Visited a dealer in woodworking machinery who supplies small furniture and kitchen workshops. He wants a twin-head CNC gantry router of the 1325 size to sell under his own name, 120 a year.

His customers cut cabinet parts from 1220 x 2440 mm boards and lose time changing cutters in mid-sheet. Two tools must stand ready, each raised and lowered on its own, and both must be able to cut at once.

What he asks for:
- Work area 1300 x 2500 mm, every point within reach of at least one tool. He would like either tool to reach all of it alone.
- Cutters with 12 mm shanks. 18 mm chipboard and MDF cut in two passes at 10 m/min, with both tools working.
- Travel between cuts at 30 m/min.
- Cut parts true to 0.2 mm.
- Workpieces up to 150 mm thick must pass under the gantry.
- 800 kg of boards on the table. Loading height no more than 900 mm. Clamping anywhere on the table, and a cutting surface the user can renew.
- The machine must stay within 2500 mm wide, 3500 mm long and 2000 mm high wherever its axes stand. The operator's controls may stand beside it and don't count.
- No more than 1500 kg, which is what the workshops' trucks can lift.
- Supply 380 V three-phase with neutral, 10 kW.

The halls are full of chips and fine dust, and drop below freezing on winter nights, so nothing in the machine may freeze. The operator oils the guides daily and won't take covers off to do it. On site the dealer's fitters connect the supply and plug things together; they don't wire.

After an emergency stop or a power cut no head may sink, and nothing may start again by itself.

**Design reasoning**

**What the work asks of the machine**

I size the cut first. A 12 mm cutter 9 mm deep at 10 m/min removes 12 x 9 x 167 = 18,000 mm³/s. At an assumed 100 N/mm² that takes 1.8 kW, so each tool gets a 3 kW spindle. At 24,000 rpm, 3 kW is 1.2 N m, or 200 N at the cutter's edge and 400 N for both. The other loads are 8000 N of boards and the motors' own stall forces at the end stops.

**1. The gantry moves, the table stands**

A 2920 mm table travelling 2500 mm would need 5420 mm of floor, and the limit is 3500. With the gantry moving, everything stays within about 3100 mm.

**2. Two slides on one carriage, 410 mm apart**

Separate carriages would let the spacing vary, but need another drive, chain and set of stops. One 594 mm deck carries both heads. The 227 mm between their housings holds the oil pump and distributor.

The price is reach. The carriage travels 1352 mm, so each tool gets to 471 mm past the middle. For either tool to cover 1300 mm alone at this spacing, travel would be 1710 mm and the machine 2630 mm wide, over the limit. Closer heads would gain reach, but lose the room between them. The dealer must say if this shortfall will do.

**3. A hollow welded bed**

The bed is S235 hollow section on six legs, with 6 mm walls in the side beams. Walls of 10 mm would add about 150 kg in those two beams alone. Cross members of 100 x 100 x 6 stand 400 mm apart. The full load puts about 1.3 kN on each, which sags 5 x 1311 x 1150³ / (384 x 210,000 x 3.34e6) = 0.04 mm.

Welding distorts the frame, so bed, columns and beam are stress relieved. The seats of rails, racks, blocks and beam are then ground. The frames don't fit on our mill.

**4. A deep beam on plate columns**

The beam is 160 x 240 mm with 10 mm walls, over 1852 mm between saddle centres. Under 400 N of cutting force it bends 400 x 1852³ / (48 x 210,000 x 31.6e6) = 0.008 mm. Its underside is 187 mm above the spoilboard. Each column is a 20 mm plate with webs, on two guide blocks of 17.8 kN. The moving mass, estimated at 370 kg, puts 0.9 kN on a block on average.

**5. Racks for the long axes, screws for the short ones**

A 25 mm screw 2.7 m long whips at roughly 450 rpm. With a 10 mm lead, 30 m/min needs 3000 rpm. So X and Y run on helical racks, with 100 mm per pinion turn.

A stepper straight on the pinion would move 0.5 mm per full step. A 5:1 toothed belt makes that 0.1 mm and multiplies the force. Three equal reducers serve X and both sides of Y. Pull screws draw each case into mesh and hold it there.

Z uses a 20 x 5 ball screw, 325 mm long below its bearing's shoulder and free at its lower end. It turns at no more than 900 rpm.

| Axis | Needs | Has |
|---|---|---|
| Y, 10 m/min | 400 N cut + 370 N for 1 m/s² + friction | 2 x 1100 N |
| Y, 30 m/min | 370 N + friction | about 730 N |
| X, 10 m/min | 400 N + 90 N + friction | 1100 N |
| Z | 177 N weight + plunging | 1700 N; about 570 N at 4.5 m/min |

At stall X and each Y motor push 2.4 kN, and Z 5 kN. The buffers and their brackets are sized for that, but not yet for a gantry that runs into them at 30 m/min with 370 x 0.5² / 2 = 46 J; this must be worked out.

**6. Nothing sinks, nothing restarts**

Each Z motor has a spring brake. It needs only 177 N x 5 mm / 2π = 0.14 N m to hold a slide. The stop button drops the contactor and cuts the brakes' supply. Only the start switch brings the contactor in again.

**7. A table that clamps and wears**

Seven T-tracks lie 220 mm apart between phenolic boards, which lap over the tracks' feet. The spoilboard is six 18 mm MDF strips, 189 mm wide, each held by eight screws in the board below. They leave every track open. A spoilboard in one piece would cover five tracks and take clamps there only at its holes.

The table is 2920 mm long and stands 10 mm out over each end of the bed. The front cover is therefore screwed to the front beam's face, below the table.

**8. Dust, frost and oil**

The spindles are air-cooled, so no water can freeze. Sloping guards cover the Y rails, and the blocks have wipers. One hand pump on the open part of the deck feeds all twenty blocks and both ball nuts. The racks lie open and are greased with a brush.

**9. Cables that plug in**

Controls, inverters and drivers stand in a separate console. One conduit ends in a keyed connector at the bed. From there drag chains lead to gantry, carriage and slides, and motors and home switches have keyed plugs. The Z chain's radius of 28 mm is too tight for the spindle's shielded cable. That ends in a box on the back plate, and four single cores go on.

**How the pieces are made, at 120 machines a year**

- Bed and beam: sawn section and flat bar, welded, ground, drilled in jigs, painted. This needs no patterns, and asks for stock to grind off on each seat.
- Column plates: plasma-cut from 20 mm plate. Caps and front webs: laser-cut from 10 mm.
- Covers and trays: 1.5 and 2 mm DC01, laser-cut, bent and powder coated, with inner bend radii equal to the thickness.
- Carriage, slide and reducer plates: 6061, sawn or milled; only the top plates are anodised, in black. Dowels place the back, top and spindle plates, the lower Z stops and the reducers' lids.
- Output shafts: turned C45 with milled keyseats.
- Table: phenolic board and MDF, sawn and drilled, the six wide boards also tapped for the strips' screws; tracks cut from 6063 extrusion.
- Bought: rails, blocks, racks, pinions, belts, screws, motors, spindles, chains, connectors and electrics.

**Order of assembly**

1. Weld, relieve, grind, drill and paint the frames.
2. Dress the bed: panels, rails, racks, tracks, boards, spoilboard.
3. Slide on the Y blocks, stand the columns on them, fit the rail guards, then dowel and bolt the beam.
4. Fit the Y reducers and set their mesh.
5. Slide the carriage on from the beam's end, before its stops are fitted. Add the X reducer.
6. Build each head: rails, lower stop, screw, slide, motor, spindle.
7. Fit stops and the Y home dogs, then chains, cables and covers.
8. Connect the console, square the gantry at the two Y dogs and skim the spoilboard.

For service, the housings lift off over their cables, and the end covers come off to reach the Y motors.

**Check against the brief**

- Work area by both tools together: met in width, 1762 mm, which exceeds the table's. Lengthwise the tools travel 2540 mm, and 2510 mm of that lie over the table: met, with the gantry 10 mm off its rear buffers. A table that started 30 mm behind the bed's front edge, to clear a cover flange there, would leave only 2470 mm. A 2440 mm board is covered entirely.
- Either tool alone: missed, 1121 of 1300 mm.
- Both tools at once: met, with a Z axis each, but only on equal paths 410 mm apart.
- 12 mm shanks: met, ER20 collets.
- Cutting at 10 m/min: 1.8 kW needed of 3 kW; to be tested.
- 30 m/min: the drives are laid out for it; to be tested under load.
- Accuracy of 0.2 mm: to be tested. The racks alone have 0.03 mm of play.
- 150 mm workpieces: met, 187 mm.
- 800 kg: met for boards spread over the table, with 0.04 mm of sag in a cross member.
- Loading height: met, 793 of 900 mm.
- Clamping anywhere: met. All seven tracks take a clamp at any point of their length, and no spot on the table is more than 110 mm from the middle of one. Holes in a closed spoilboard would lie 220 x 400 mm apart.
- Renewable surface: met, six strips screwed on from above.
- Size: met without fence and extraction hoses, about 2272 x 3100 x 1726 of 2500 x 3500 x 2000 mm; to be checked with them.
- Mass: a tally with these walls gives about 1435 kg, without hoods and new stop parts. These and any dust covers may add no more than 65 kg; to be weighed with them. The fence is lifted on its own.
- Supply: not shown. 6 kW of spindles at an assumed 80 % efficiency, 1.5 kVA and 0.15 kW make 9.2 of 10 kW. The console is laid out for 23 A, but 10 kW at 380 V is only 15 A. The draw must be measured, and the inverters limited to suit.
- Frost, oiling without removing covers, plug-in connection: met, with no water, a pump in the open and one keyed connector at the bed.
- Dust: open. The X and Z rails, the ball screws and all racks lie bare; they need covers, or a wear test in such a hall.
- Stop and restart: met in the circuit as drawn; the new stop circuit must be tested for both.

Weak spots, all still open:
- The steppers have no encoders, so lost steps go unnoticed until the next homing. Motors with encoders, and drivers that read them, must report these.
- After a stop the spindles coast, since their inverters lose power too. Braking resistors and a delayed cut-off for the inverters must stop them.
- One contactor does the stopping; a safety assessment must judge that. Each cut-off needs two in series, watched by a safety relay.
- The cores in the Z chains are unshielded. Unless measurement shows that they disturb nothing, larger chains must take shielded cable.
- A cutter must stand at least 11 mm out of its nut to reach the spoilboard. The manual must say so.
- A longer cutter can reach the strips' screws, whose heads lie 5.3 mm deep. A strip must be replaced once 4 mm have been skimmed off, and cuts may go no more than 1 mm into it.
- There is no extraction hood and no fence; the installation must add both. We must supply them, with a gate lock that plugs in, holds, even without power, until cutters and axes stand, and lets nothing start while the gate is open.

**To be done next**

The model that follows has none of this yet; 1 and 2 hold up its release.

1. Design and test stop circuit, hoods and fence, and agree the fence's place with the dealer.
2. Redraw the console's backplate, whose rail is too short for the added contactors.
3. Get the dealer's answer on reach and on the equal paths.

design.py (build123d, millimetres) builds the pieces and their assembly, and ends with product, the parts list, where each made piece names the folder of its shop programs. Its other words: bodies: what moves as one, the first standing still; joins: how the copies of a body hold; joints: a tree, each at 0 in the pose drawn; stops: copies that meet at the end of a range; couples: gears, screws, belts and cables; cables: drawn only; order: each copy with the way it comes from, and how far; show: about six seconds of the product at work; carries: the load of its use; yearly: how many are made in a year; spec: the ratings, loads, sizes and flows of such a product; drives: what moves each axis; tools: tool points with their payload. Part 1 of 5:

FILE: design.py
"""Twin-head 1325 CNC router: a welded bed, a gantry on two rack drives, a cross carriage and two spindle slides."""

import math
from collections import defaultdict, namedtuple
from contextlib import contextmanager
from itertools import product as combinations

from build123d import *


RIGHT, BACK, UP = Vector(1, 0, 0), Vector(0, 1, 0), Vector(0, 0, 1)
LEFT, FRONT, DOWN = -RIGHT, -BACK, -UP
ON_FLOOR = (Align.CENTER, Align.CENTER, Align.MIN)
HERE = Location()
HALF_TURN = Rot(0, 0, 180)
HANDS = {1: "Right", -1: "Left"}

# ISO metric screws, by thread size. On gantry, carriage and slides they go in with medium-strength thread locker.
PITCH = {3: 0.5, 4: 0.7, 5: 0.8, 6: 1, 8: 1.25, 10: 1.5, 12: 1, 16: 2}  # M12 is the fine thread of the Z home switches
TAP_DRILL = {3: 2.5, 4: 3.3, 5: 4.2, 6: 5, 8: 6.8, 10: 8.5, 12: 11, 16: 14}
CLEARANCE = {3: 3.4, 4: 4.5, 5: 5.5, 6: 6.6, 8: 9, 10: 11}
COUNTERBORE = {3: 6, 4: 8, 5: 9.5, 6: 11, 8: 14}
CAP_HEAD = {3: (5.5, 2.5), 4: (7, 3), 5: (8.5, 4), 6: (10, 5), 8: (13, 6), 10: (16, 8)}  # ISO 4762: diameter, key
BUTTON_HEAD = {3: (5.7, 2), 4: (7.6, 2.5), 5: (9.5, 3), 6: (10.5, 4)}  # ISO 7380: diameter, key
SUNK_KEY = {4: 2.5, 5: 3, 6: 4}  # ISO 10642
WASHER = {6: (6.4, 12, 1.6), 8: (8.4, 16, 1.6)}  # ISO 7089: bore, outside, thickness
NUT = {4: (7, 3.2), 6: (10, 5.2), 8: (13, 6.8), 10: (16, 8.4)}  # ISO 4032: across flats, height

# A set of screws. Each place lies in the joint's face, with z toward the heads; grip: what they clamp; sink: the counterbore's depth.
Fixing = namedtuple("Fixing", "head d length grip places sink washer", defaults=(0, False))


def spot(point, way):
    return Location(Plane(point, z_dir=way))


def grid(way, *axes):
    """Places facing one way, at every combination of the x, y and z given."""
    return [spot(point, way) for point in combinations(*[a if isinstance(a, (list, tuple)) else [a] for a in axes])]


def row(count, pitch, middle=0):
    return [middle + (k - (count - 1) / 2) * pitch for k in range(count)]


def only(fixing, test):
    """The screws of a set whose position passes the test."""
    return fixing._replace(places=[place for place in fixing.places if test(place.position)])


# ---------------------------------------------------------------- sizes
SHEET, PLATE = 1.5, 10  # covers; caps, webs and feet
LEAD_IN = 0.5  # at the mouth of each round seat
SEAM = SHEET + 0.3  # how far a flange stands back from its neighbour's outer face
FIT_GAP, TAPE_W, TAPE_T = 2, 20, 3  # the play of a cover in or on a welded frame, and the foam tape that fills it
DOWEL_D, DOWEL_L, DOWEL_SEAT, DOWEL_TIGHT, DOWEL_FREE = 6, 20, 13, 0.02, 0.03
LEAD_HOLE = 11  # for a thin lead with its plug, or an oil tube

# Bed, columns and beam are stress relieved and straightened after welding. Then the seats of rails, racks, blocks and beam
# are finished, each frame in one holding. They are ground, since no frame fits on the mill
SKIM = 0.5

# Keyed cable plugs with a screwed ring, each on a threaded socket
Plug = namedtuple("Plug", "name thread d length grip")
MOTOR_PLUG, SWITCH_PLUG, PLUG_GAP = Plug("Motor plug", 17, 22, 38, 9), Plug("Switch plug", 8, 10, 23, 6), 3

# Guides: 20 mm profile rail with narrow blocks, in the sizes common to all makes
RAIL_W, RAIL_H, RAIL_WAIST, RAIL_PITCH, RAIL_SINK = 20, 17.5, 14.6, 60, 8.5
BLOCK_W, BLOCK_H, BLOCK_L, BLOCK_STEEL, BLOCK_GAP, BLOCK_THREAD = 44, 30, 77.5, 50.5, 4.6, 6
BLOCK_HOLES = grid(UP, row(2, 36), row(2, 32), BLOCK_H)
Y_RAIL_L, X_RAIL_L, Z_RAIL_L = 2880, 1960, 480
Y_RAIL_FIX = Fixing("cap", 5, 20, RAIL_H, grid(UP, row(48, RAIL_PITCH), 0, 0), RAIL_SINK)
X_RAIL_FIX = Fixing("cap", 5, 16, RAIL_H, grid(UP, row(33, RAIL_PITCH), 0, 0), RAIL_SINK)
Z_RAIL_FIX = Fixing("cap", 5, 20, RAIL_H, grid(UP, row(8, RAIL_PITCH), 0, 0), RAIL_SINK)

# Helical rack, module 1.25, and its pinion: 100 mm a turn
MODULE, HELIX, PRESSURE, PINION_TEETH, TURN_FEED, BACKLASH = 1.25, 19.5, 21.1, 24, 100, 0.03
RACK_W, RACK_H, RACK_HOLE, Y_RACK_L, X_RACK_L = 22, 25, 15, 2730, 1860
PINION_R = TURN_FEED / math.tau
MESH = PINION_R - MODULE  # from the pinion's axis to the rack's tips
Y_RACK_FIX = Fixing("cap", 6, 25, RACK_W, grid(UP, row(23, 120), RACK_HOLE, 0), 6.5)
X_RACK_FIX = Fixing("cap", 6, 25, RACK_W, grid(UP, row(16, 120), RACK_HOLE, 0), 6.5)

# Bed. A side's pieces are placed from the bed's middle; the left side is the right one turned round.
BED_W, BED_L, BED_H = 1550, 2900, 755
LEG, TUBE_WALL, CORNER = 200, 6, 6
SIDE, SIDE_H, SPAN = BED_W / 2, 250, BED_W - 2 * LEG
UNDER_SIDE = BED_H - SIDE_H
MEMBER, MEMBER_WALL, LOWER_Z = 100, 4, 90
FLARE, GUSSET_H, GUSSET_TOP, LEVEL_SCREW = 60, 90, 38, 16
SIDES = [Pos(0, BED_L / 2), Pos(0, BED_L / 2) * HALF_TURN]
LEG_Y = row(3, (BED_L - LEG) / 2)
SIDE_BEAM_AT = Pos(SIDE - LEG / 2, 0, BED_H - SIDE_H / 2)
LEDGE_W, LEDGE_H, LEDGE_TOP, RAIL_OUT = 40 - SKIM, 25 - SKIM, 685, 25
Y_RAIL_BACK, Y_RACK_BACK, Y_RACK_TIPS = 10, 25, 657  # how far their middles lie behind the bed's
LEDGES = {rear: Pos(SIDE + LEDGE_W / 2, rear * Y_RAIL_BACK, LEDGE_TOP - LEDGE_H / 2) for rear in (1, -1)}
Y_RAILS = {rear: Pos(SIDE + RAIL_OUT, rear * Y_RAIL_BACK, LEDGE_TOP) * Rot(0, 0, 90) for rear in (1, -1)}
Y_RACKS = {rear: Location(Plane((SIDE + LEDGE_W, rear * Y_RACK_BACK, Y_RACK_TIPS), x_dir=BACK, z_dir=RIGHT)) for rear in (1, -1)}

PANEL_H, PANEL_LIP, PANEL_INSET = UNDER_SIDE - LOWER_Z - MEMBER - FIT_GAP, 25, 2
PANEL_Z = LOWER_Z + MEMBER + PANEL_H / 2
SIDE_PANELS = [Pos(SIDE - PANEL_INSET, y, PANEL_Z) for y in row(2, SPAN + LEG)]
REAR_PANEL = Pos(0, BED_L - PANEL_INSET, PANEL_Z) * Rot(0, 0, 90)
LOWER_AT = Pos(PANEL_INSET - MEMBER / 2, 0, -(PANEL_H + MEMBER) / 2)  # from its panel
PANEL_SCREW_X, PANEL_SCREW_Y = -15, row(3, 450)
PANEL_LOW_FIX = Fixing("button", 4, 8, SHEET, grid(UP, PANEL_SCREW_X, PANEL_SCREW_Y, -PANEL_H / 2))
PANEL_TOP_FIX = Fixing("button", 4, 10, SHEET + FIT_GAP, grid(DOWN, PANEL_SCREW_X, PANEL_SCREW_Y, PANEL_H / 2 + FIT_GAP))
PANEL_TAPE_L, PANEL_TAPE_AT = 1140, Pos(PANEL_SCREW_X, 0, PANEL_H / 2)

APRON = [(0, 749), (0, 731), (-108, 623), (-25, 106), (-2, 106)]  # the front cover's inner face, y and z; it stays below the table
APRON_FIX = Fixing("button", 6, 10, SHEET, grid(FRONT, row(5, 270), 0, 741))
LUG = (30, 20, 6)
LUGS = [Pos(x, -LUG[1] / 2, APRON[-1][1]) for x in row(2, BED_W - LEG)]
LUG_FIX = Fixing("button", 4, 8, SHEET, grid(DOWN, 0, 0, 0))
GUARD = [(SIDE + 42, 790), (SIDE + 28, 790), (SIDE, BED_H), (SIDE - 33, BED_H)]  # its underside, x and z
GUARD_L = 1420  # two lengths butted on each side
GUARDS = [Pos(0, y) for y in row(2, GUARD_L)]
GUARD_FIX = Fixing("button", 5, 8, SHEET, grid(UP, SIDE - 18, row(4, 460), BED_H))

# Table. The boards lap over the feet of the T-tracks and hold them down; the spoilboard's strips leave every track open.
# It stands 10 out over each end of the bed, so that 2510 of it lie under the tools.
TABLE_W, TABLE_T, TABLE_L, LIPPING_T = 1470, 20, 2920, 3
TRACK_W, TRACK_PITCH, TRACK_COUNT, TRACK_FOOT, TRACK_TOE, BOARD_GAP = 30, 220, 7, (10, 10), 1.5, 0.5
BOARD_W = TRACK_PITCH - TRACK_W - 2 * BOARD_GAP
SLOT_MOUTH, SLOT_W, SLOT_LIP, SLOT_FLOOR = 10, 18, 4, 7  # T-slot for M8 hammer-head clamp bolts
CROSS_Y = row(8, 400)
BOARDS = [Pos(x, 0, BED_H) for x in row(TRACK_COUNT - 1, TRACK_PITCH)]
TRACKS = [Pos(x, 0, BED_H) for x in row(TRACK_COUNT, TRACK_PITCH)]
EDGE_BOARD_W = (TABLE_W - TRACK_W) / 2 - TRACKS[-1].position.X - BOARD_GAP
EDGE_BOARDS = [turn * Pos((TABLE_W - EDGE_BOARD_W) / 2, 0, BED_H) for turn in (HERE, HALF_TURN)]
BOARD_FIX = Fixing("sunk", 6, 30, TABLE_T, grid(UP, row(2, 120), CROSS_Y, 0))
EDGE_BOARD_FIX = BOARD_FIX._replace(places=grid(UP, 0, CROSS_Y, 0))
TRACK_FIX = Fixing("sunk", 4, 16, SLOT_FLOOR, grid(UP, 0, CROSS_Y, 0))
SPOIL = (BOARD_W, 2440, 18)  # one strip on each board
SPOILS = [Pos(board.position.X, 40 + SPOIL[1] / 2, BED_H + TABLE_T) for board in BOARDS]
SPOIL_FIX = Fixing("sunk", 6, 25, SPOIL[2], grid(UP, row(2, 80), row(4, 760), 0), 5.3)  # heads sunk 5.3 deep; the cutter can reach them, so no cut or skim may go that far

# Stops of X and Y, each sized for its motor's stall force of 2.4 kN
ANGLE_BASE, ANGLE_T, STOP_W, STOP_REACH, STOP_BEND, STOP_ROUND, STOP_Z = 65, 10, 54, 100, 16, 20, 605
BUFFER_D, BUFFER_H, BUFFER_OUT = 30, 30, 77
FRONT_STOP_FIX = Fixing("cap", 6, 16, ANGLE_T, grid(UP, 35, row(2, 32), 0))
X_STOP_FIX = Fixing("cap", 8, 20, ANGLE_T, grid(UP, 38, row(2, 32), 0))
FRONT_STOP_Y = BED_L / 2 - 115
FRONT_STOPS = {end: Location(Plane((SIDE, end * FRONT_STOP_Y, STOP_Z), x_dir=(0, end, 0), z_dir=RIGHT)) for end in (-1, 1)}
RIB, RIB_T, RIB_NOTCH = 52, 6, STOP_BEND + 2
REAR_STOP_IN, REAR_STOP_OUT, REAR_STOP_T, REAR_BUFFER = 95, 195, 20, LEG / 2 + BUFFER_OUT
STOP_SPACER_T = 30
CAP_FIX = Fixing("cap", 10, 60, STOP_SPACER_T + REAR_STOP_T, grid(BACK, row(2, 150), PLATE / 2, STOP_Z - SIDE_BEAM_AT.position.Z))

# A dog on each side beam trips that column's home switch 5 mm before the rear buffer; its slots set the gantry square
Y_DOG_W, Y_DOG_Y, Y_DOG_Z, Y_DOG_STEPS, Y_DOG_SLOT, SENSING_GAP = 50, 1370, 533, (-13, 25, 62), 13.5, 3
Y_DOGS = {end: Location(Plane((SIDE, end * Y_DOG_Y, Y_DOG_Z), x_dir=BACK, z_dir=RIGHT)) for end in (-1, 1)}
Y_DOG_FIX = Fixing("button", 5, 10, 4, grid(UP, row(2, 24), 0, 0))

# Gantry, from the middle of the beam's underside
GANTRY = Pos(0, 1740, 980)
Y_RANGE = (-1495.5, 1045)  # from buffer to buffer, with 20 of rail to spare at each end; the tools run from y = -40 to 2500
BEAM_L, BEAM_D, BEAM_H, BEAM_WALL, BEAM_RIB_X = 2060, 160, 240, 10, 840
PAD_W, X_RAIL_Z = 30, row(2, 192, BEAM_H / 2)
X_RAILS = [Location(Plane((0, -BEAM_D / 2 - PLATE, z), x_dir=RIGHT, z_dir=FRONT)) for z in X_RAIL_Z]
X_RACK_TIPS, RACK_PAD_W = -5, 25
X_RACK_AT = Pos(0, X_RACK_TIPS, BEAM_H + PLATE) * HALF_TURN
RACK_PAD_AT = Pos(0, RACK_HOLE + 2, -PLATE)  # from the rack
X_STOP_REACH, X_BUFFER_Y, X_BUFFER_Z = 80, 35, 60
X_STOPS = [Pos(side * 1019, X_BUFFER_Y, BEAM_H) * Rot(0, 0, 90 + 90 * side) for side in (1, -1)]
X_DOG, X_DOG_AT = (40, 20, 16), Pos(-960, -58, BEAM_H)  # trips across 3 mm, 15 mm before the buffer
X_DOG_FIX = Fixing("sunk", 5, 25, X_DOG[2], grid(UP, row(2, 22), 0, 0))

COLUMN_X, COLUMN_T, WEB_T, WEB_Y = SIDE + LEDGE_W + RACK_W + 5, 20, 5, -78
COLUMN_W = BEAM_L / 2 - COLUMN_X
WEB_W = COLUMN_W - COLUMN_T
COLUMN_TOP, COLUMN_LOW = 2 * SKIM - COLUMN_T, -425
NOSE = [(-90, COLUMN_TOP), (-223, COLUMN_TOP - 133), (-223, -308), (-200, -340), (-98, -340), (-98, COLUMN_LOW)]  # y and z
TAIL = [(72, COLUMN_TOP), (145, -150), (145, -260), (115, -335), (115, COLUMN_LOW)]
SADDLE = (208, 180, COLUMN_T - SKIM)
SADDLE_X = BEAM_L / 2 - SADDLE[0] / 2
SADDLES = {side: Pos(side * SADDLE_X, 0, SKIM) for side in (1, -1)}
BEAM_SEAT = SADDLE[0] + 2  # each end of the beam's underside is ground this far
SADDLE_FIX = Fixing("cap", 10, 35, SADDLE[2], grid(DOWN, row(2, 70), row(2, 90), 0))
SADDLE_DOWELS = grid(DOWN, row(2, 120), 0, 0)
SHOE = (64, 340, COLUMN_T - SKIM)
SHOE_Y = -55
Y_BLOCK_Y = row(2, 222)
SHOE_FIX = Fixing("cap", 5, 25, SHOE[2], [Pos(0, y, -BLOCK_H) * Rot(0, 0, 90) * hole for y in Y_BLOCK_Y for hole in BLOCK_HOLES])
PINION_Y, PINION_Z = 22.5, Y_RACK_TIPS - MESH - GANTRY.position.Z
Y_DRIVES = {side: Location(Plane((side * COLUMN_T / 2, PINION_Y, PINION_Z), x_dir=UP, z_dir=(side, 0, 0))) for side in (1, -1)}  # from the column plate
NOSE_FIX = Fixing("button", 4, 10, SHEET, [*[spot((0, NOSE[0][0] - run, COLUMN_TOP - run), (0, -1, 1)) for run in (22, 68, 114)],
                                          spot((0, NOSE[1][0], -232), FRONT), spot((0, NOSE[4][0], -405), FRONT)])
LOOM_X, LOOM_Y = 965, 136  # where the cables rise in the columns and lie behind the beam
LOOM_WINDOW, LOOM_WINDOW_DOWN, TRIM_LIP, TRIM_WALL = (100, 60, 10), 92, 5, 1.5  # width, height and corner; its edge trim
LOOM_WINDOW_AT = Location(Plane((0, *TAIL[0]), x_dir=RIGHT, z_dir=(0, TAIL[0][1] - TAIL[1][1], TAIL[1][0] - TAIL[0][0]))) * Pos(0, LOOM_WINDOW_DOWN, -WEB_T / 2)
CLAMP_BASE, CLAMP_L, LOOM_CLAMP, TRAY_CLAMP = 7, 16, (36, 33, 4), (13, 9, 1.5)  # each clamp's opening and wall
LOOM_CLAMPS = {side: Location(Plane((side * LOOM_X, TAIL[-1][0] - WEB_T, COLUMN_LOW + 20), x_dir=UP, z_dir=FRONT)) for side in (1, -1)}
LOOM_CLAMP_FIX = Fixing("button", 5, 10, WEB_T, grid(DOWN, 0, 0, 0))

END_W, END_D, END_H, END_TAPER, END_Y, END_Z = 102, 266, 720, 20, 48, -65
END_TOP, END_LOW, END_INSET = (42, 43), (57, 48), SHEET + 0.1  # flat width and height of each bevel; room for a flank
FRAME_T, FRAME_TAB, FRAME_WINDOW = 4, (35, 120), (150, 270)
END_VENTS, END_VENT_PITCH, END_VENT = 20, 31.5, (62, 7)
END_COVERS = {side: Pos(side * (BEAM_L / 2 + FRAME_T), END_Y, END_Z) * Rot(0, 0, 90 - 90 * side) for side in (1, -1)}
END_SCREW_X, END_SCREW_Y = 20, row(2, 80)
END_TOP_FIX = Fixing("button", 4, 8, SHEET, grid(UP, END_SCREW_X, END_SCREW_Y, END_H / 2 - SHEET))
END_LOW_FIX = Fixing("button", 4, 10, SHEET + FIT_GAP, grid(DOWN, END_SCREW_X, END_SCREW_Y, SHEET + FIT_GAP - END_H / 2))
END_TAPE_AT = Pos(END_SCREW_X, 0, SHEET + FIT_GAP - END_H / 2) * Rot(180, 0, 0)
FRAME_FIX = Fixing("button", 6, 12, FRAME_T, grid(RIGHT, 0, row(2, 90), row(2, 160, BEAM_H / 2)))  # from the beam's end
WEB_FIX = Fixing("button", 5, 12, FRAME_T, grid(RIGHT, 0, 0, (-100, -380)))

# Belt reducer, from the output axis on its mounting face, with x toward the motor
SMALL_TEETH, LARGE_TEETH, BELT_PITCH, BELT_W, BELT_Z, BELT_LAND, BELT_BACK = 18, 90, 5, 20, 21, 0.57, 1.17  # HTD 5M
CENTRES = 97.7  # belt of 100 teeth
CASE_BACK, CASE_FRONT, CASE_W, CASE_H, CASE_FLOOR = 85, 155, 170, 38, 8
LARGE_ROOM, SMALL_ROOM, BOSS_D, BOSS_H, LIP_D, LIP_T, ADJUST = 74.5, 24, 54, 22, 32, 2, 4
BEARING_BORE, BEARING_D, BEARING_W, BEARING_RING = 17, 40, 12, 24.4  # 6203
LID_R, LID_T, LID_FRONT = 87, 14, 42
MOUNT_T, MOUNT_W, MOUNT_BACK, MOUNT_FRONT = 12, 124, 47, 151
CASE_FIX = Fixing("cap", 8, 55, CASE_H, [*grid(UP, -71, row(2, 142), 0), *grid(UP, 110, row(2, 148), 0)], washer=True)
LID_FIX = Fixing("cap", 5, 20, LID_T, [Rot(0, 0, angle) * Pos(80, 0, CASE_H) for angle in (68, 158, -68, -158)], 5.5)
LID_DOWELS = [Rot(0, 0, angle) * Pos(80, 0, CASE_H) for angle in (112, -112)]
MOUNT_FIX = Fixing("cap", 6, 25, MOUNT_T, grid(UP, (85, 135), row(2, 106), CASE_H), washer=True)
MOTOR_AT = Pos(CENTRES, 0, CASE_H + MOUNT_T) * Rot(180, 0, 0) * Rot(0, 0, -90)
PINION_END, PINION_HUB, PINION_BORE, COLLAR_D, COLLAR_TOP, SEAT_FIT = -47, 5, 14, 23, 11, 0.01
PINION_SEAT = PINION_END + RACK_W + PINION_HUB - 1
KEY_W, KEY_L, KEY_DEEP, KEYWAY = 5, 22, 3, 2.3  # DIN 6885
SHAFT_KEYS = [(PINION_BORE, PINION_END + 13), (BEARING_BORE, 24)]  # diameter and middle of each keyseat
END_WASHER = (5.5, 18, 3)
PINION_FIX = Fixing("button", 5, 12, END_WASHER[2], [spot((0, 0, PINION_END), DOWN)])
SHIM = (17.1, 24, 2)  # DIN 988, picked to leave the bearings 0.05 of end play
SHAFT_SHORT = 0.5  # so that the screw clamps the pinion
# Pull screws draw each case toward its rack until the play is out, and keep it there: through a lug on a column, through the back plate on X
PULL_Z, MESH_LUG, MESH_LUG_AT = 15, (12, 30, 30), Pos(CASE_FRONT + 18, 0)
Y_PULL_FIX = Fixing("cap", 8, 35, MESH_LUG_AT.position.X + MESH_LUG[0] / 2 - CASE_FRONT, grid(RIGHT, CASE_FRONT, 0, PULL_Z))

# NEMA 34 stepper: flange on z = 0, shaft up, leads toward -y
MOTOR_S, MOTOR_PILOT, MOTOR_SHAFT, MOTOR_SHAFT_L, MOTOR_FLANGE, MOTOR_REAR = 86, 73, 14, 37, 9, 20
AXIS_MOTOR_L, Z_MOTOR_L, BRAKE_L, LEAD_BACK = 118, 80, 36, 10
MOTOR_SOCKETS = {kind: spot((0, -MOTOR_S / 2, LEAD_BACK - length), FRONT) for kind, length in (("Axis", AXIS_MOTOR_L), ("Z", Z_MOTOR_L))}
MOTOR_FIX = Fixing("cap", 6, 20, MOTOR_FLANGE, grid(DOWN, row(2, 69.6), row(2, 69.6), 0))

# Carriage and heads, each from the foot of its back plate's front face
X_AT, HEAD_PITCH, X_END = 57.5, 410, 676  # each tool sweeps 1352 across, to 471 past the middle; the two together cover the table
Z_RANGE = (-240, 2)  # a cutter that stands 11 out of its nut reaches the spoilboard; a longer one gets there sooner
HEAD_W, HEAD_H, HEAD_T = 180, 500, 20
CARRIAGE = GANTRY * Pos(X_AT, -BEAM_D / 2 - PLATE - BLOCK_H - HEAD_T, 0)
HEADS = [Pos(x, 0, 0) for x in row(2, HEAD_PITCH)]
X_BLOCKS = [Location(Plane((x, HEAD_T + BLOCK_H, z), x_dir=RIGHT, z_dir=FRONT)) for x in row(2, 90) for z in X_RAIL_Z]
X_BLOCK_FIX = Fixing("cap", 5, 20, HEAD_T, [block * hole for block in X_BLOCKS for hole in BLOCK_HOLES], 5.5)
DECK_W, DECK_D, DECK_Z = 594, 290, BEAM_H + PLATE + RACK_W + 5
DECK_TOP, DECK_REAR = DECK_Z + HEAD_T, HEAD_T + DECK_D
DECK_FIX = Fixing("cap", 8, 25, HEAD_T, grid(FRONT, row(2, 50), HEAD_T, DECK_Z + HEAD_T / 2), 9)
DECK_DOWELS = grid(FRONT, row(2, 150), HEAD_T, DECK_Z + HEAD_T / 2)
BEAM_Y = GANTRY.position.Y - CARRIAGE.position.Y
STRIKER = (70, 40, 6)  # it takes the whole face of an X buffer
STRIKERS = [Location(Plane((side * DECK_W / 2, BEAM_Y + X_BUFFER_Y, DECK_Z), x_dir=(0, side, 0), z_dir=(side, 0, 0))) for side in (1, -1)]
STRIKER_FIX = Fixing("cap", 6, 16, STRIKER[2], grid(UP, row(2, 50), HEAD_T / 2, 0))
X_DRIVE = HEADS[1] * Pos(0, BEAM_Y + X_RACK_TIPS + MESH, DECK_TOP) * Rot(0, 0, 90)
X_PULL_FIX = Fixing("cap", 8, 65, X_DRIVE.position.Y - CASE_BACK, grid(LEFT, -CASE_BACK, row(2, 80), PULL_Z), 9)
LOOM_HOLE, CROSSING_Z = 44, 500
GROMMET = (38, 52, 3)  # bore, flange and its height
CROSSING = (50, 2 * (CROSSING_Z + 30 - DECK_TOP), 20)  # a slot up from the deck, so that a housing lifts off the cables
CROSSING_AT = Location(Plane((0, BEAM_Y + LOOM_Y, DECK_TOP), x_dir=BACK, z_dir=RIGHT))

Z_RAIL_X = row(2, 120)
Z_RAILS = [Location(Plane((x, 0, Z_RAIL_L / 2), x_dir=UP, z_dir=FRONT)) for x in Z_RAIL_X]
RAIL_PINS, RAIL_PIN_OUT = grid(FRONT, Z_RAIL_X[0] - (RAIL_W + DOWEL_D) / 2, 0, (60, 420)), 3  # the left rail is laid against them
Z_BLOCK_MIDDLE, Z_BLOCK_PITCH = 361, 148
Z_BLOCK_Z = row(2, Z_BLOCK_PITCH, Z_BLOCK_MIDDLE)
Z_BLOCKS = [Location(Plane((x, 0, z), x_dir=UP, z_dir=FRONT)) for x in Z_RAIL_X for z in Z_BLOCK_Z]
RISER = (45, 20, 228)
SLIDE_BACK, SLIDE_LOW, SLIDE_TOP = -BLOCK_H - RISER[1], 145, 478
SLIDE_FRONT = SLIDE_BACK - HEAD_T
RISERS = [Pos(x, -BLOCK_H - RISER[1] / 2, Z_BLOCK_MIDDLE) for x in Z_RAIL_X]
Z_BLOCK_FIX = Fixing("cap", 5, 40, RISER[1] + HEAD_T, [block * hole for block in Z_BLOCKS for hole in BLOCK_HOLES], 5.5)
TOP_T, TOP_FRONT = 15, -77
TOP_FIX = Fixing("cap", 8, 20, TOP_T, grid(UP, row(2, 110), HEAD_T / 2, HEAD_H), 9)
TOP_DOWELS = grid(UP, row(2, 150), HEAD_T / 2, HEAD_H)

# Ball screw 20 x 5 in a BK15 support, from its bearing shoulder
SCREW_D, SCREW_LEAD, SCREW_L, JOURNAL, JOURNAL_L, DRIVE_END, DRIVE_END_L = 20, 5, 325, 15, 40, 12, 20
SCREW_Y, SHOULDER_Z = -28, 414
SCREW_AT = Pos(0, SCREW_Y, SHOULDER_Z)
SUPPORT, SUPPORT_LOW, THRUST_D, THRUST_W, SLEEVE_L, LOCK_NUT_H = (70, 48, 27), -4, 32, 18, 10, 8
SUPPORT_FIX = Fixing("cap", 5, 50, SUPPORT[1], grid(FRONT, row(2, 54), -SCREW_Y, row(2, 15, SUPPORT_LOW + SUPPORT[2] / 2)), 6.5)
NUT_D, NUT_L, NUT_FLANGE, NUT_FLAT, NUT_FLANGE_T, NUT_PCD = 36, 41, 58, 44, 10, 47
NUT_AT, SEAT_W, SEAT_H = Pos(0, SCREW_Y, 382), 66, 40
NUT_FIX = Fixing("cap", 5, 20, NUT_FLANGE_T, [Rot(0, 0, angle) * Pos(NUT_PCD / 2, 0, 0) for angle in (45, 135, 225, 315)])
SEAT_FIX = Fixing("cap", 6, 25, HEAD_T, grid(FRONT, row(2, 50), -NUT_FLAT / 2, row(2, 20, -SEAT_H / 2)), 7)
COUPLING_D, COUPLING_Z, COUPLING_HUB, COUPLING_JAW, SLIT = 40, JOURNAL_L + 2, 18, 14, 1.4
HUB_FIX = Fixing("cap", 5, 16, 6.7, [spot((13, -SLIT / 2, 7), BACK)])
Z_MOTOR_AT = Pos(0, SCREW_Y, HEAD_H + TOP_T) * Rot(180, 0, 0)
Z_BUFFER = (21, 36, 16)  # a ring under the support stops the nut's flange: 5 kN squeeze it by 3, and metal meets at 11
Z_STOP = (60, 46, 25)  # between the rails it carries a second ring, which takes the nut's lower face; the screw ends inside that ring
Z_STOP_AT = NUT_AT * Pos(0, 0, Z_RANGE[0] - NUT_L - Z_BUFFER[2])
Z_STOP_FIX = Fixing("cap", 8, 55, Z_STOP[1], grid(FRONT, row(2, 24), -SCREW_Y, -Z_STOP[2] / 2), 9)
Z_STOP_DOWELS = grid(BACK, row(2, 46), -SCREW_Y, -Z_STOP[2] / 2)
SENSOR = (36, 18, 18)  # it senses through the half of its top that is free of screws
SENSOR_FIX = Fixing("cap", 3, 20, SENSOR[2], grid(UP, (-12, 0), 0, 0), 3.5)
SENSOR_SOCKET = spot((-SENSOR[0] / 2, 0, SENSOR[2] / 2), LEFT)
BARREL_D, BARREL_L, BARREL_NUT = 12, 40, (18, 6)  # the Z home switch: the nut's flange passes its face across 2 mm, 3 mm before the buffer
Z_SENSOR = spot((0, SCREW_Y + NUT_FLAT / 2 + 2, NUT_AT.position.Z + NUT_FLANGE_T + Z_RANGE[1] - 3), BACK)
BARREL_SOCKET = Pos(0, 0, BARREL_L)
X_SENSOR = Pos(-270, BEAM_Y + X_DOG_AT.position.Y, DECK_Z) * Rot(0, 180, 0)
Y_SENSORS = {side: Location(Plane((-side * COLUMN_T / 2, 24, -400), x_dir=FRONT, z_dir=(-side, 0, 0))) for side in (1, -1)}  # 36 clear of the pinion, 68 of the rack

# Air-cooled spindle with an ER20 collet, from its axis at the foot of its body
SPINDLE, COWL_H, NOSE_CAP, NOSE_D, NOSE_L, ARBOR_D = (82, 90, 200), 35, (76, 15), 56, 60, 25
COLLET_NUT, COLLET_Z, COLLET_D, CUTTER_D, CUTTER_L, TIP_Z = (34, 26), -106, 20, 12, 85, -165
ADAPTER = (140, 30, 200)
SPINDLE_AT = Pos(0, SLIDE_FRONT - ADAPTER[1] - SPINDLE[1] / 2, 170)
SPINDLE_FIX = Fixing("cap", 6, 30, ADAPTER[1], grid(BACK, row(2, 56), SPINDLE[1] / 2, (30, 170)), 10)
ADAPTER_FIX = Fixing("cap", 8, 35, ADAPTER[1], grid(FRONT, row(2, 112), SPINDLE[1] / 2 + ADAPTER[1], (15, 150)), 9)
ADAPTER_DOWELS = grid(FRONT, row(2, 112), SPINDLE[1] / 2 + ADAPTER[1], 80)
FEED_X, FEED_Z, PLUG_Z = 57, 540, 198  # where the spindle's cores pass the motor, and where they end
LEAD_BOX, LEAD_BOX_AT = (40, 44, 28), Location(Plane((45, HEAD_T, 460), x_dir=UP, z_dir=BACK))  # the spindle's cable plugs in here
LEAD_BOX_FIX, LEAD_BOX_SOCKET = Fixing("button", 4, 12, 4, grid(UP, row(2, 52), 0, 0)), Pos(0, 0, LEAD_BOX[2])
FEED_SLOT = (16, 36, 6)
FEED_AT = Location(Plane((FEED_X, TOP_FRONT - FRAME_T / 2, FEED_Z + 6), x_dir=RIGHT, z_dir=FRONT))

HOOD_FACE, HOOD_FRONT, HOOD_SIDE, HOOD_TOP, HOOD_TOP_REAR, HOOD_LOW, HOOD_LOW_FRONT = 84, -233, -183, 495, 458, 135, 190
HOOD_VENTS, HOOD_VENT_PITCH, HOOD_VENT_Z, HOOD_VENT = 7, 18, 260, (42, 5)
HOOD_FIX = Fixing("button", 4, 8, SHEET, [place for way in (1, -1) for place in grid((way, 0, 0), way * HEAD_W / 2, SLIDE_BACK - HEAD_T / 2, row(4, 80, 285))])
HOUSING_TOP, HOUSING_FRONT = 640, 19
HOUSING_FIX = Fixing("button", 4, 8, SHEET, [place for way in (1, -1) for place in grid((way, 0, 0), way * HEAD_W / 2, HEAD_T / 2, (315, 470))])
HOUSING_REAR_FIX = Fixing("button", 4, 8, SHEET, grid(BACK, row(2, 120), DECK_REAR, DECK_Z + HEAD_T / 2))

# Drag chains, from the middle of the bend, with both runs along +x. The lower run ends in a tab, the upper one in a pivoting bracket.
Chain = namedtuple("Chain", "radius height width wall pitch lower upper grips inward")
TAB_L, TAB_T, TRAY_T, PIVOT_PLAY = 20, 5, 2, 0.5
BRACKET_RISE = TAB_T + PIVOT_PLAY
Y_CHAIN = Chain(100, 50, 68, 6, 60, 570, 800, (TRAY_T, FRAME_T), False)
X_CHAIN = Chain(100, 50, 68, 6, 60, 400, 370, (TRAY_T, HEAD_T), False)
Z_CHAIN = Chain(28, 23, 48, 5, 29, 235, 125, (TAB_T, FRAME_T), True)
Y_CHAIN_AT = Pos(-LOOM_X, 910, 420) * Rot(0, 0, 90)
X_CHAIN_AT = GANTRY * Pos(380, LOOM_Y, DECK_Z - BRACKET_RISE - X_CHAIN.radius - X_CHAIN.height / 2) * HALF_TURN
Z_CHAIN_AT = Location(Plane((48, TOP_FRONT - FRAME_T - BRACKET_RISE - Z_CHAIN.radius - Z_CHAIN.height / 2, 705), x_dir=DOWN, z_dir=BACK))


def chain_fixings(chain):
    """The screws of the tab and of the bracket; they go into inserts there, except where the tab lies on the run's inner side."""
    across, outer, (tab, bracket) = row(2, chain.width - 30), chain.radius + chain.height / 2, chain.grips
    length = lambda grip: min(stock for stock in (8, 10, 25) if stock >= grip + 4)
    return (Fixing("button", 4, length(tab), tab, grid(DOWN, chain.lower + TAB_L / 2, across, chain.height * chain.inward - outer)),
            Fixing("button", 4, length(bracket), bracket, grid(UP, chain.upper - TAB_L / 2, across, outer + BRACKET_RISE)))


Y_TRAY, X_TRAY, X_TRAY_LIP = (110, 1600, 40), (1800, 102, 75), 35
Y_TRAY_AT = Pos(-LOOM_X, 940, Y_CHAIN_AT.position.Z - Y_CHAIN.radius - Y_CHAIN.height / 2 - TRAY_T)
ARM, ARM_WALL, ARM_L = 40, 5, 250
ARMS = [Y_TRAY_AT * Pos(0, y, 0) for y in (-770, 510)]
ARM_FIX = Fixing("button", 5, 8, TRAY_T, grid(UP, row(2, 86), 0, 0))
X_TRAY_AT = Pos(0, BEAM_D / 2, DECK_Z - BRACKET_RISE - 2 * X_CHAIN.radius - X_CHAIN.height - TRAY_T)
X_TRAY_FIX = Fixing("button", 6, 12, TRAY_T, grid(BACK, row(5, 400), 0, 60))
TRAY_CLAMPS = [Pos(x, 13, TRAY_T) for x in row(4, 500)]
TRAY_CLAMP_FIX = Fixing("button", 5, 8, TRAY_T, grid(DOWN, 0, 0, 0))
BRACKET_W, Y_BRACKET_LEGS = 68, (62, 55)
Y_BRACKET_AT = Pos(-LOOM_X, WEB_Y + PLATE, Y_CHAIN_AT.position.Z + Y_CHAIN.radius + Y_CHAIN.height / 2 + BRACKET_RISE - GANTRY.position.Z)
Y_BRACKET_FIX = Fixing("button", 6, 12, FRAME_T, grid(BACK, row(2, 40), 0, 35))
POST_FIX = Fixing("button", 4, 12, FRAME_T, grid(FRONT, row(2, 16, FEED_X), TOP_FRONT, HEAD_H + TOP_T / 2))
STEP_Z, STEP_LEG = 430, 30  # the bracket of the Z chain's moving end
STEP_FIX = Fixing("button", 4, 12, FRAME_T, grid(FRONT, row(2, 24, 42), SLIDE_FRONT, STEP_Z - 20))
SOCKET, SOCKET_AT = (70, 90, 56), Y_TRAY_AT * Pos(0, 720, TRAY_T)
SOCKET_FOOT = (100, 80, 6)
SOCKET_FIX = Fixing("button", 5, 8, TRAY_T, grid(DOWN, row(2, 86), row(2, 60), 0))

# Fittings on the deck
PUMP_AT, PUMP_FIX = Pos(0, 200, DECK_TOP), Fixing("button", 6, 16, 5, grid(UP, row(2, 104), 0, 0))
OIL_BAR, OIL_PITCH, NIPPLE_D, NIPPLE_L = 20, 13, 9, 8
MANIFOLD_AT, MANIFOLD_FIX = Pos(0, 45, DECK_TOP), Fixing("cap", 5, 30, OIL_BAR, grid(UP, row(2, 116), 0, 0))
OIL_PORTS, OIL_REAR_PORTS = row(8, OIL_PITCH), row(6, OIL_PITCH)[:4] + row(6, OIL_PITCH)[5:]
JUNCTION_AT, JUNCTION_FIX = HEADS[0] * Pos(0, 130, DECK_TOP), Fixing("button", 4, 12, 4, grid(UP, row(2, 100), 0, 0))
SENSOR_LEAD = (HEADS[0].position.X, BEAM_Y + X_DOG_AT.position.Y)

# Oil on slides and columns
BRANCH_AT, BRANCH_PORTS = Location(Plane((-8, SLIDE_FRONT, 466), x_dir=RIGHT, z_dir=FRONT)), row(5, OIL_PITCH)
BRANCH_FIX = Fixing("cap", 5, 30, OIL_BAR, grid(UP, row(2, 78), 0, 0))
OIL_HOLE, OIL_HOLE_Z = 14, 376  # through slide plate and riser, into the gap between two blocks
OIL_HOLES = grid(FRONT, Z_RAIL_X, -BLOCK_H, OIL_HOLE_Z)
TEE, TEE_FIX = (24, 20, 16), Fixing("button", 4, 12, 4, grid(UP, 0, row(2, 30), 0))
TEES = {side: Location(Plane((-side * COLUMN_T / 2, 125, -215), x_dir=BACK, z_dir=(-side, 0, 0))) for side in (1, -1)}  # each is fed through its column plate

# Console, from the middle of its door at the floor
DESK_W, DESK_D, DESK_H, DESK_LOW, DESK_FLOOR, DESK_GAP, DOOR_LIP = 570, 400, 1060, 24, 4, SHEET + FIT_GAP, 28
DESK = [(DESK_GAP, 918), (140, 918), (240, DESK_H), (DESK_D - SHEET, DESK_H)]  # its top, y and z
CONSOLE = Pos(-1488, 734) * Rot(0, 0, 25)
SLOPE = Location(Plane((0, *DESK[1]), x_dir=RIGHT, z_dir=(0, DESK[1][1] - DESK[2][1], DESK[2][0] - DESK[1][0])))
CONTROL_D, CONTROL_HOLE = 22, 22.3  # IEC 60947-5-1
LAMPS, SWITCHES = [[SLOPE * Pos(x, up) for x in row(6, 83)] for up in (125, 60)]
USB_AT, USB_NOSE = SLOPE * Pos(45, 17, -SHEET), (44, 10)
USB_FIX = Fixing("button", 3, 8, SHEET, grid(UP, row(2, 56), 0, 0))
PENDANT_AT = Location(Plane((DESK_W / 2, 280, 958), x_dir=BACK, z_dir=RIGHT))
PENDANT, PENDANT_GRIP, PENDANT_BOOT, MAGNET = (110, 185, 36), 70, (26, 15, 35), (20, 3)
MAGNETS = grid(UP, 0, row(2, 90), 0)
PEG_FIX, PEG_RECESS = Fixing("cap", 6, 16, SHEET, grid(UP, 0, 72, -SHEET)), (11, 7)  # the pendant hangs on its head; the magnets only keep it there
DOOR_PLAY, DOOR_SWING, GASKET_W = 1.5, 200, 10
HINGE_D, HINGE_L, HINGE_PIN, HINGE_LIFT, HINGE_RING = 12, 60, 7, 22, 1
HINGE_OUT, HINGE_BEHIND, HINGE_FOOT = 7, 5.5, (8, 24)  # its axis from the shell's side and from the door's rim; each half's welding foot
HINGES = [Pos(-DESK_W / 2 - HINGE_OUT, DOOR_LIP + HINGE_BEHIND, z) for z in (150, 720)]
LATCH_AT, LATCH_L, LATCH_SPINDLE, LATCH_CAM = Location(Plane((236, 0, 560), x_dir=UP, z_dir=FRONT)), 18, 12, (38, 16, 3)
KEEPER = (20, FRAME_T, 100)
KEEPER_AT = Pos(DESK_W / 2 - SHEET - KEEPER[0] / 2, LATCH_L - KEEPER[1] / 2, LATCH_AT.position.Z)
FLOOR_D = 485  # the floor runs on behind the shell, so that 150 N at the top don't tip the console
FEET = grid(UP, row(2, 490), (26, FLOOR_D - 22), DESK_LOW)
BACKPLATE_W, BACKPLATE_Z, SPACER_L = 520, (220, 1020), 20
BACKPLATE = Location(Plane((0, DESK_D - SHEET - SPACER_L - FRAME_T, 0), x_dir=RIGHT, z_dir=FRONT))
BACKPLATE_FIX = Fixing("button", 6, 12, FRAME_T, grid(UP, row(2, 480), (260, 980), -FRAME_T))
SPACER_FIX = Fixing("button", 6, 10, SHEET, [place * spot((0, 0, -SPACER_L), DOWN) for place in BACKPLATE_FIX.places])
DRIVERS, DRIVER = [Pos(x, 640) for x in row(5, 66, -95)], (52, 151, 97)
DRIVER_FIX = Fixing("button", 4, 8, 3, grid(UP, 0, row(2, 139), 0))
INVERTERS, INVERTER = [Pos(x, 350) for x in row(2, 190)], (130, 200, 160)
INVERTER_FIX = Fixing("button", 4, 8, 3, grid(UP, row(2, 110), row(2, 186), 0))
SUPPLY_AT, SUPPLY = Pos(170, 640) * Rot(0, 0, 90), (159, 97, 30)
SUPPLY_FIX = Fixing("button", 3, 8, FRAME_T, grid(DOWN, row(2, 117), row(2, 77), 0))
DIN_AT, DIN_L, DIN_W, DIN_H = Pos(-110, 880), 260, 35, 7.5  # EN 60715
DIN_FIX = Fixing("button", 4, 8, 1, grid(UP, row(2, 240), 0, 0))
BREAKER, CONTACTOR, TERMINALS = (72, 82, 70), (45, 78, 86), (84, 56, 46)
DIN_X = (-72, -5, 68)
PCB, PCB_AT, STANDOFF_H = (220, 100, 1.6), Pos(140, 880), 10
PCB_FIX = Fixing("cap", 3, 6, PCB[2], grid(UP, row(3, 105), row(2, 90), STANDOFF_H))
PCB_ROW, STEPPERS = PCB[1] / 2 - 6.5, ["X", "Y1", "Y2", "Z1", "Z2"]
PORTS = {"24 V in": (-94, -PCB_ROW), **{f"{axis} driver": (x, -PCB_ROW) for axis, x in zip(STEPPERS, (-75, -48, -21, 21, 48))}, "inverter 1": (78, -PCB_ROW),
         "junction box": (-85, PCB_ROW), "Y1 switch": (-63, PCB_ROW), "Y2 switch": (-46, PCB_ROW), "stop button": (-26, PCB_ROW), "contactor": (17, PCB_ROW),
         "brakes": (32, PCB_ROW), "inverter 2": (78, PCB_ROW), "pendant": (-10, -4), "USB": (34, -4), "lamps and selectors": (98, 4)}  # the middles of the board's connectors
TRANSFORMER_AT, TRANSFORMER = Pos(-60, 120, DESK_LOW + DESK_FLOOR), (190, 140, 165)
TRANSFORMER_FIX = Fixing("button", 6, 16, 3, grid(UP, row(2, 150), row(2, 120), 0))
# The fan blows in through a filter, low on the right; the air leaves through a second one, high on the left
FAN_AT, OUTLET_AT = VENTS = [Location(Plane((side * (DESK_W / 2 - SHEET), y, z), x_dir=BACK, z_dir=(-side, 0, 0))) for side, y, z in ((1, 150, 280), (-1, 170, 760))]
FAN, VENT_D = (120, 38), 114
FILTER, FILTER_BASE, FILTER_RIM, MAT_T, FILTER_AT = 150, 6, 3, 10, Pos(0, 0, -SHEET) * Rot(180, 0, 0)
VENT_FIX = Fixing("button", 4, 12, SHEET + FILTER_BASE, grid(DOWN, row(2, 105), row(2, 105), 0), 3)
CONDUIT = 50
GLANDS = {CONDUIT: spot((DESK_W / 2, 300, 110), RIGHT), 25: spot((170, DESK_D, 110), BACK), 20: spot((DESK_W / 2, 95, 800), RIGHT)}
MAIN_AT, MAIN_BODY, MAIN_PLATE = Location(Plane((-DESK_W / 2, 270, 880), x_dir=UP, z_dir=LEFT)), (48, 48, 55), (64, 64, 12)

# Earth points, each on bare metal with a lug of its own
LOCK_WASHER, EARTH_LUG, LUG_BARREL = (6.4, 11, 0.7), (6.5, 11, 1), (10, 18)  # DIN 6798 A; DIN 46234, and where its barrel lies
EARTH_FIX = Fixing("button", 6, 10, LOCK_WASHER[2] + EARTH_LUG[2], [HERE], washer=True)
BED_EARTH = Location(Plane((SIDE, -330, 535), x_dir=BACK, z_dir=RIGHT))  # on the left side beam
TRAY_EARTH = Y_TRAY_AT * Location(Plane((Y_TRAY[0] / 2, 630, 22), x_dir=BACK, z_dir=RIGHT))
GANTRY_EARTH = Location(Plane((-LOOM_X, WEB_Y + PLATE, -300), x_dir=DOWN, z_dir=BACK))
CARRIAGE_EARTH = HEADS[0] * Pos(-50, 185, DECK_TOP) * Rot(0, 0, 90)
BACKPLATE_EARTH, FLOOR_EARTH = Pos(-230, 790), Pos(-205, 110, DESK_LOW + DESK_FLOOR) * Rot(0, 0, 90)
DOOR_EARTH = Location(Plane((-205, SHEET, 150), x_dir=UP, z_dir=BACK))


def earth_stud(wall):
    """A screw through sheet from its far side, for a lug and a nut."""
    return Fixing("button", 6, 12 if wall < 3 else 16, wall, grid(DOWN, 0, 0, 0))


# ---------------------------------------------------------------- features
def slab(x0, x1, y0, y1, z0, z1, mode=Mode.ADD):
    """A block between six faces."""
    with Locations(((x0 + x1) / 2, (y0 + y1) / 2, (z0 + z1) / 2)):
        Box(abs(x1 - x0), abs(y1 - y0), abs(z1 - z0), mode=mode)


def rod(d, z0, z1, mode=Mode.ADD):
    """A cylinder along z."""
    with Locations((0, 0, (z0 + z1) / 2)):
        Cylinder(d / 2, abs(z1 - z0), mode=mode)


def bore(places, d, z0, z1):
    """A round hole at each place, between two heights along its z."""
    with Locations(*places):
        rod(d, z0, z1, Mode.SUBTRACT)


def seen(places, frames, at):
    """Places given in other frames, as a piece that stands at `at` sees them."""
    return [at.inverse() * frame * place for frame in frames for place in places]


def cut_turned(places, outline):
    """A stepped hole at each place, from its half section."""
    cutter = Solid.revolve(Face(Wire.make_polygon([(r, 0, z) for r, z in outline])), 360, Axis.Z)
    with Locations(*places):
        add(cutter, mode=Mode.SUBTRACT)


def clear(fixing, *frames, at=HERE):
    """Clearance holes for a set of screws, counterbored or countersunk as their heads need."""
    r, top = CLEARANCE[int(fixing.d)] / 2, fixing.grip
    if fixing.head == "sunk":
        rim = 1.12 * fixing.d + fixing.sink
        head = [(r, top - rim + r), (rim, top)]
    elif fixing.sink:
        head = [(r, top - fixing.sink), (COUNTERBORE[fixing.d] / 2, top - fixing.sink), (COUNTERBORE[fixing.d] / 2, top)]
    else:
        head = [(r, top)]
    cut_turned(seen(fixing.places, frames or [HERE], at), [(0, 0), (r, 0), *head, (0, top)])


def round_seat(place, d, deep):
    """A bore with a lead-in, from its mouth at the place down."""
    cut_turned([place], [(0, 0), (d / 2 + LEAD_IN, 0), (d / 2, -LEAD_IN), (d / 2, -deep), (0, -deep)])


def thread_depth(fixing):
    reach = fixing.length - fixing.grip + fixing.sink - (WASHER[fixing.d][2] if fixing.washer else 0)
    return math.ceil(reach + 1.5 * PITCH[fixing.d])


def blind(places, d, deep, core, drilled):
    """Blind holes, tapped or reamed to d, with the drill's bore and point below."""
    cut_turned(places, [(0, 0), (d / 2, 0), (d / 2, -deep), (core / 2, -deep), (core / 2, -drilled), (0, -drilled - core / 2 / math.tan(math.radians(59)))])


def tap(fixing, *frames, at=HERE, through=0):
    """Tapped holes for a set of screws: through a wall, or blind."""
    places = seen(fixing.places, frames or [HERE], at)
    if through:
        bore(places, fixing.d, 0, -through)
    else:
        blind(places, fixing.d, thread_depth(fixing), TAP_DRILL[fixing.d], thread_depth(fixing) + math.ceil(2 * PITCH[fixing.d]))


def dowel_seats(places, *frames, at=HERE, reamed=DOWEL_L / 2):
    """Blind holes that dowels are pressed into, to half their length."""
    blind(seen(places, frames or [HERE], at), DOWEL_D - DOWEL_TIGHT, reamed, DOWEL_D - 0.2, DOWEL_SEAT)


def dowel_holes(places, through, at=HERE):
    """Reamed holes that slip over those dowels."""
    bore(seen(places, [HERE], at), DOWEL_D + DOWEL_FREE, 0, through)


def socket_stub(place, plug):
    with Locations(place):
        rod(plug.thread, 0, PLUG_GAP + plug.grip)


def slots(places, length, width, depth, angle=0):
    """Round-ended slots, cut this deep to both sides of each place."""
    cutter = Solid.extrude(Face(Wire(outline_of_slot(length, width))).moved(Pos(0, 0, -depth) * Rot(0, 0, angle)), (0, 0, 2 * depth))
    with Locations(*places):
        add(cutter, mode=Mode.SUBTRACT)


def opening(place, size, t):
    """A round-cornered opening through a sheet that is centred on the place."""
    with BuildSketch(Plane(place)) as outline:
        RectangleRounded(*size)
    extrude(outline.sketch, t / 2, both=True, mode=Mode.SUBTRACT)


def outline_of_slot(length, width):
    x, r = (length - width) / 2, width / 2
    return [Edge.make_line((-x, -r), (x, -r)), Edge.make_three_point_arc((x, -r), (x + r, 0), (x, r)), Edge.make_line((x, r), (-x, r)), Edge.make_three_point_arc((-x, r), (-x - r, 0), (-x, -r))]


def tube(plane, w, h, wall, length, corner=CORNER):
    """A length of hollow section, centred on the plane."""
    with BuildSketch(plane) as section:
        RectangleRounded(w, h, corner)
        if corner > wall:
            RectangleRounded(w - 2 * wall, h - 2 * wall, corner - wall, mode=Mode.SUBTRACT)
        else:
            Rectangle(w - 2 * wall, h - 2 * wall, mode=Mode.SUBTRACT)
    extrude(section.sketch, length / 2, both=True)


def flat(plane, corners, thickness, radius=0):
    """A flat blank from its corners, centred on the plane."""
    with BuildSketch(plane) as blank:
        Polygon(*corners, align=None)
        if radius:
            fillet(blank.vertices(), radius)
    extrude(blank.sketch, thickness / 2, both=True)

def folded(t, inward, *panels):
    """Sheet of thickness t, bent at an inner radius of t. Each panel is its corners on one face of the sheet; the metal lies
    `inward` of the first. Each further panel starts with the two ends of its bend, which lie on an earlier panel's edge."""
    panels = [[Vector(p) for p in panel] for panel in panels]
    normals, bends = [Vector(inward).normalized()], []
    for child, (a, b, *_) in enumerate(panels[1:], 1):
        parent = max(k for k in range(child) if all(abs((p - panels[k][0]).dot(normals[k])) < 1e-6 for p in (a, b)))
        along = (b - a).normalized()
        middles = [sum(panels[k], Vector()) / len(panels[k]) - a for k in (parent, child)]
        back, out = [(v - along * v.dot(along)).normalized() for v in middles]
        turn, rises = math.acos(-back.dot(out)), out.dot(normals[parent]) > 0
        normals.append(normals[parent] * math.cos(turn) + back * math.sin(turn) * (1 if rises else -1))
        bends.append((parent, child, a, along, back, out, turn, rises, (2 * t if rises else t) * math.tan(turn / 2)))
    for parent, child, a, _, back, out, _, _, setback in bends:
        for k, way in ((parent, back), (child, out)):
            depth = [(p - a).dot(way) - setback for p in panels[k]]
            kept = []
            for p, q, u, v in zip(panels[k], panels[k][1:] + panels[k][:1], depth, depth[1:] + depth[:1]):
                kept += [p] * (u >= 0) + ([p + (q - p) * (u / (u - v))] if u * v < 0 else [])
            panels[k] = kept
    walls = [Solid.extrude(Face(Wire.make_polygon(panel)), normal * t) for panel, normal in zip(panels, normals)]
    for parent, child, a, along, back, out, turn, rises, setback in bends:
        ends = [[(p - a).dot(along) for p in panels[k] if abs((p - a).dot(way) - setback) < 1e-6] for k, way in ((parent, back), (child, out))]
        p, q = [a + back * setback + along * s for s in (max(map(min, ends)), min(map(max, ends)))]
        up = normals[parent] * t
        axis = Axis(p + up * (2 if rises else -1), out.cross(back))
        walls.append(Solid.revolve(Face(Wire.make_polygon([p, q, q + up, p + up])), math.degrees(turn), axis))
    add(walls[0].fuse(*walls[1:], tol=1e-5))


def strip(plane, t, path, width):
    """Sheet bent along a path in the plane, and centred on it; the metal lies to the path's right."""
    at = lambda point, side: plane.from_local_coords((*point, side * width / 2))
    way = (at(path[1], 0) - at(path[0], 0)).cross(plane.z_dir)
    folded(t, way, *[[at(p, -1), at(p, 1), at(q, 1), at(q, -1)] for p, q in zip(path, path[1:])])


def ring(bore_d, outside, z0, z1):
    with BuildPart() as part:
        rod(outside, z0, z1)
        rod(bore_d, z0, z1, Mode.SUBTRACT)
    return part.part


def hexagon(across, z0, z1, mode=Mode.ADD):
    with BuildSketch(Plane.XY.offset(z0)) as outline:
        RegularPolygon(across / 2, 6, major_radius=False)
    extrude(outline.sketch, z1 - z0, mode=mode)


def turned(outline):
    """A body of revolution about z, from its half section."""
    with BuildSketch(Plane.XZ) as section:
        Polygon(*outline, align=None)
    revolve(section.sketch, Axis.Z)


# ---------------------------------------------------------------- bed
def side_beam(front):
    with BuildPart() as beam:
        tube(Plane.XZ, LEG, SIDE_H, TUBE_WALL, BED_L - 2 * PLATE)
        for fixing, frame in ((only(BOARD_FIX, lambda p: p.X > 0), BOARDS[-1]), (TRACK_FIX, TRACKS[-1]), (EDGE_BOARD_FIX, EDGE_BOARDS[0])):
            tap(fixing, frame, at=SIDE_BEAM_AT, through=TUBE_WALL)
        tap(Y_DOG_FIX, Y_DOGS[-front], at=SIDE_BEAM_AT, through=TUBE_WALL)
        tap(GUARD_FIX, *GUARDS, at=SIDE_BEAM_AT, through=TUBE_WALL)
        tap(PANEL_TOP_FIX, *SIDE_PANELS, at=SIDE_BEAM_AT, through=TUBE_WALL)
        tap(FRONT_STOP_FIX, FRONT_STOPS[front], at=SIDE_BEAM_AT, through=TUBE_WALL)
        if front > 0:
            tap(EARTH_FIX, BED_EARTH, at=SIDE_BEAM_AT, through=TUBE_WALL)
    return beam.part


def make_right_side_beam():
    return side_beam(-1)


def make_left_side_beam():
    return side_beam(1)


def make_side_cap():
    with BuildPart() as cap:
        with BuildSketch(Plane.XZ):
            RectangleRounded(LEG, SIDE_H, CORNER)
        extrude(amount=PLATE / 2, both=True)
        tap(CAP_FIX, through=PLATE)
    return cap.part


def make_leg():
    with BuildPart() as leg:
        tube(Plane.XY, LEG, LEG, TUBE_WALL, UNDER_SIDE - PLATE)
    return leg.part


def make_foot_plate():
    with BuildPart() as plate:
        flat(Plane.XY, [(-LEG / 2, -LEG / 2), (LEG / 2 + FLARE, -LEG / 2), (LEG / 2 + FLARE, LEG / 2), (-LEG / 2, LEG / 2)], PLATE, 2)
        bore([Pos((LEG + FLARE) / 2, 0)], LEVEL_SCREW, -PLATE / 2, PLATE / 2)  # to jack the foot while it is shimmed level
        bore([HERE], 20, -PLATE / 2, PLATE / 2)  # vents the leg
    return plate.part


def make_gusset():
    with BuildPart() as gusset:
        flat(Plane.XZ, [(0, 0), (FLARE, 0), (GUSSET_TOP, GUSSET_H), (0, GUSSET_H)], PLATE)
    return gusset.part


def make_lower_member():
    with BuildPart() as member:
        tube(Plane.XZ, MEMBER, MEMBER, MEMBER_WALL, SPAN)
        tap(PANEL_LOW_FIX, at=LOWER_AT, through=MEMBER_WALL)
    return member.part


def table_holes(height, wall):
    """One row of the table's tapped holes, in the top of a member that lies across the bed."""
    at = Pos(0, CROSS_Y[0], BED_H - height / 2)
    for fixing, frames in ((BOARD_FIX, BOARDS), (TRACK_FIX, TRACKS)):
        across = fixing._replace(places=seen(fixing.places, frames, at))
        tap(only(across, lambda p: abs(p.Y) < 1 and abs(p.X) < SPAN / 2), through=wall)


def make_cross_member():
    with BuildPart() as member:
        tube(Plane.YZ, MEMBER, MEMBER, TUBE_WALL, SPAN)
        table_holes(MEMBER, TUBE_WALL)
    return member.part


END_BEAMS = [Pos(0, BED_L / 2 + y, BED_H - SIDE_H / 2) for y in (CROSS_Y[0], CROSS_Y[-1])]


def make_front_beam():
    with BuildPart() as beam:
        tube(Plane.YZ, MEMBER, SIDE_H, TUBE_WALL, SPAN)
        table_holes(SIDE_H, TUBE_WALL)
        tap(APRON_FIX, at=END_BEAMS[0], through=TUBE_WALL)
    return beam.part


def make_rear_beam():
    with BuildPart() as beam:
        tube(Plane.YZ, MEMBER, SIDE_H, TUBE_WALL, SPAN)
        table_holes(SIDE_H, TUBE_WALL)
        tap(PANEL_TOP_FIX, REAR_PANEL, at=END_BEAMS[1], through=TUBE_WALL)
    return beam.part


def ledge(rear):
    with BuildPart() as bar:
        Box(LEDGE_W, Y_RAIL_L, LEDGE_H)  # top and outer face are ground; the rail is set parallel to that face
        tap(Y_RAIL_FIX, Y_RAILS[rear], at=LEDGES[rear])
        tap(Y_RACK_FIX, Y_RACKS[rear], at=LEDGES[rear])
    return bar.part


def make_right_ledge():
    return ledge(1)


def make_left_ledge():
    return ledge(-1)


def make_cover_lug():
    with BuildPart() as lug:
        Box(*LUG, align=ON_FLOOR)
        tap(LUG_FIX, through=LUG[2])
    return lug.part


ARM_AT = Pos(LOOM_X - SIDE - ARM_L / 2, 0, -ARM / 2)  # from the tray's middle line


def make_tray_arm():
    with BuildPart() as arm:
        tube(Plane.YZ, ARM, ARM, ARM_WALL, ARM_L, ARM_WALL)
        tap(ARM_FIX, at=ARM_AT, through=ARM_WALL)
    return arm.part
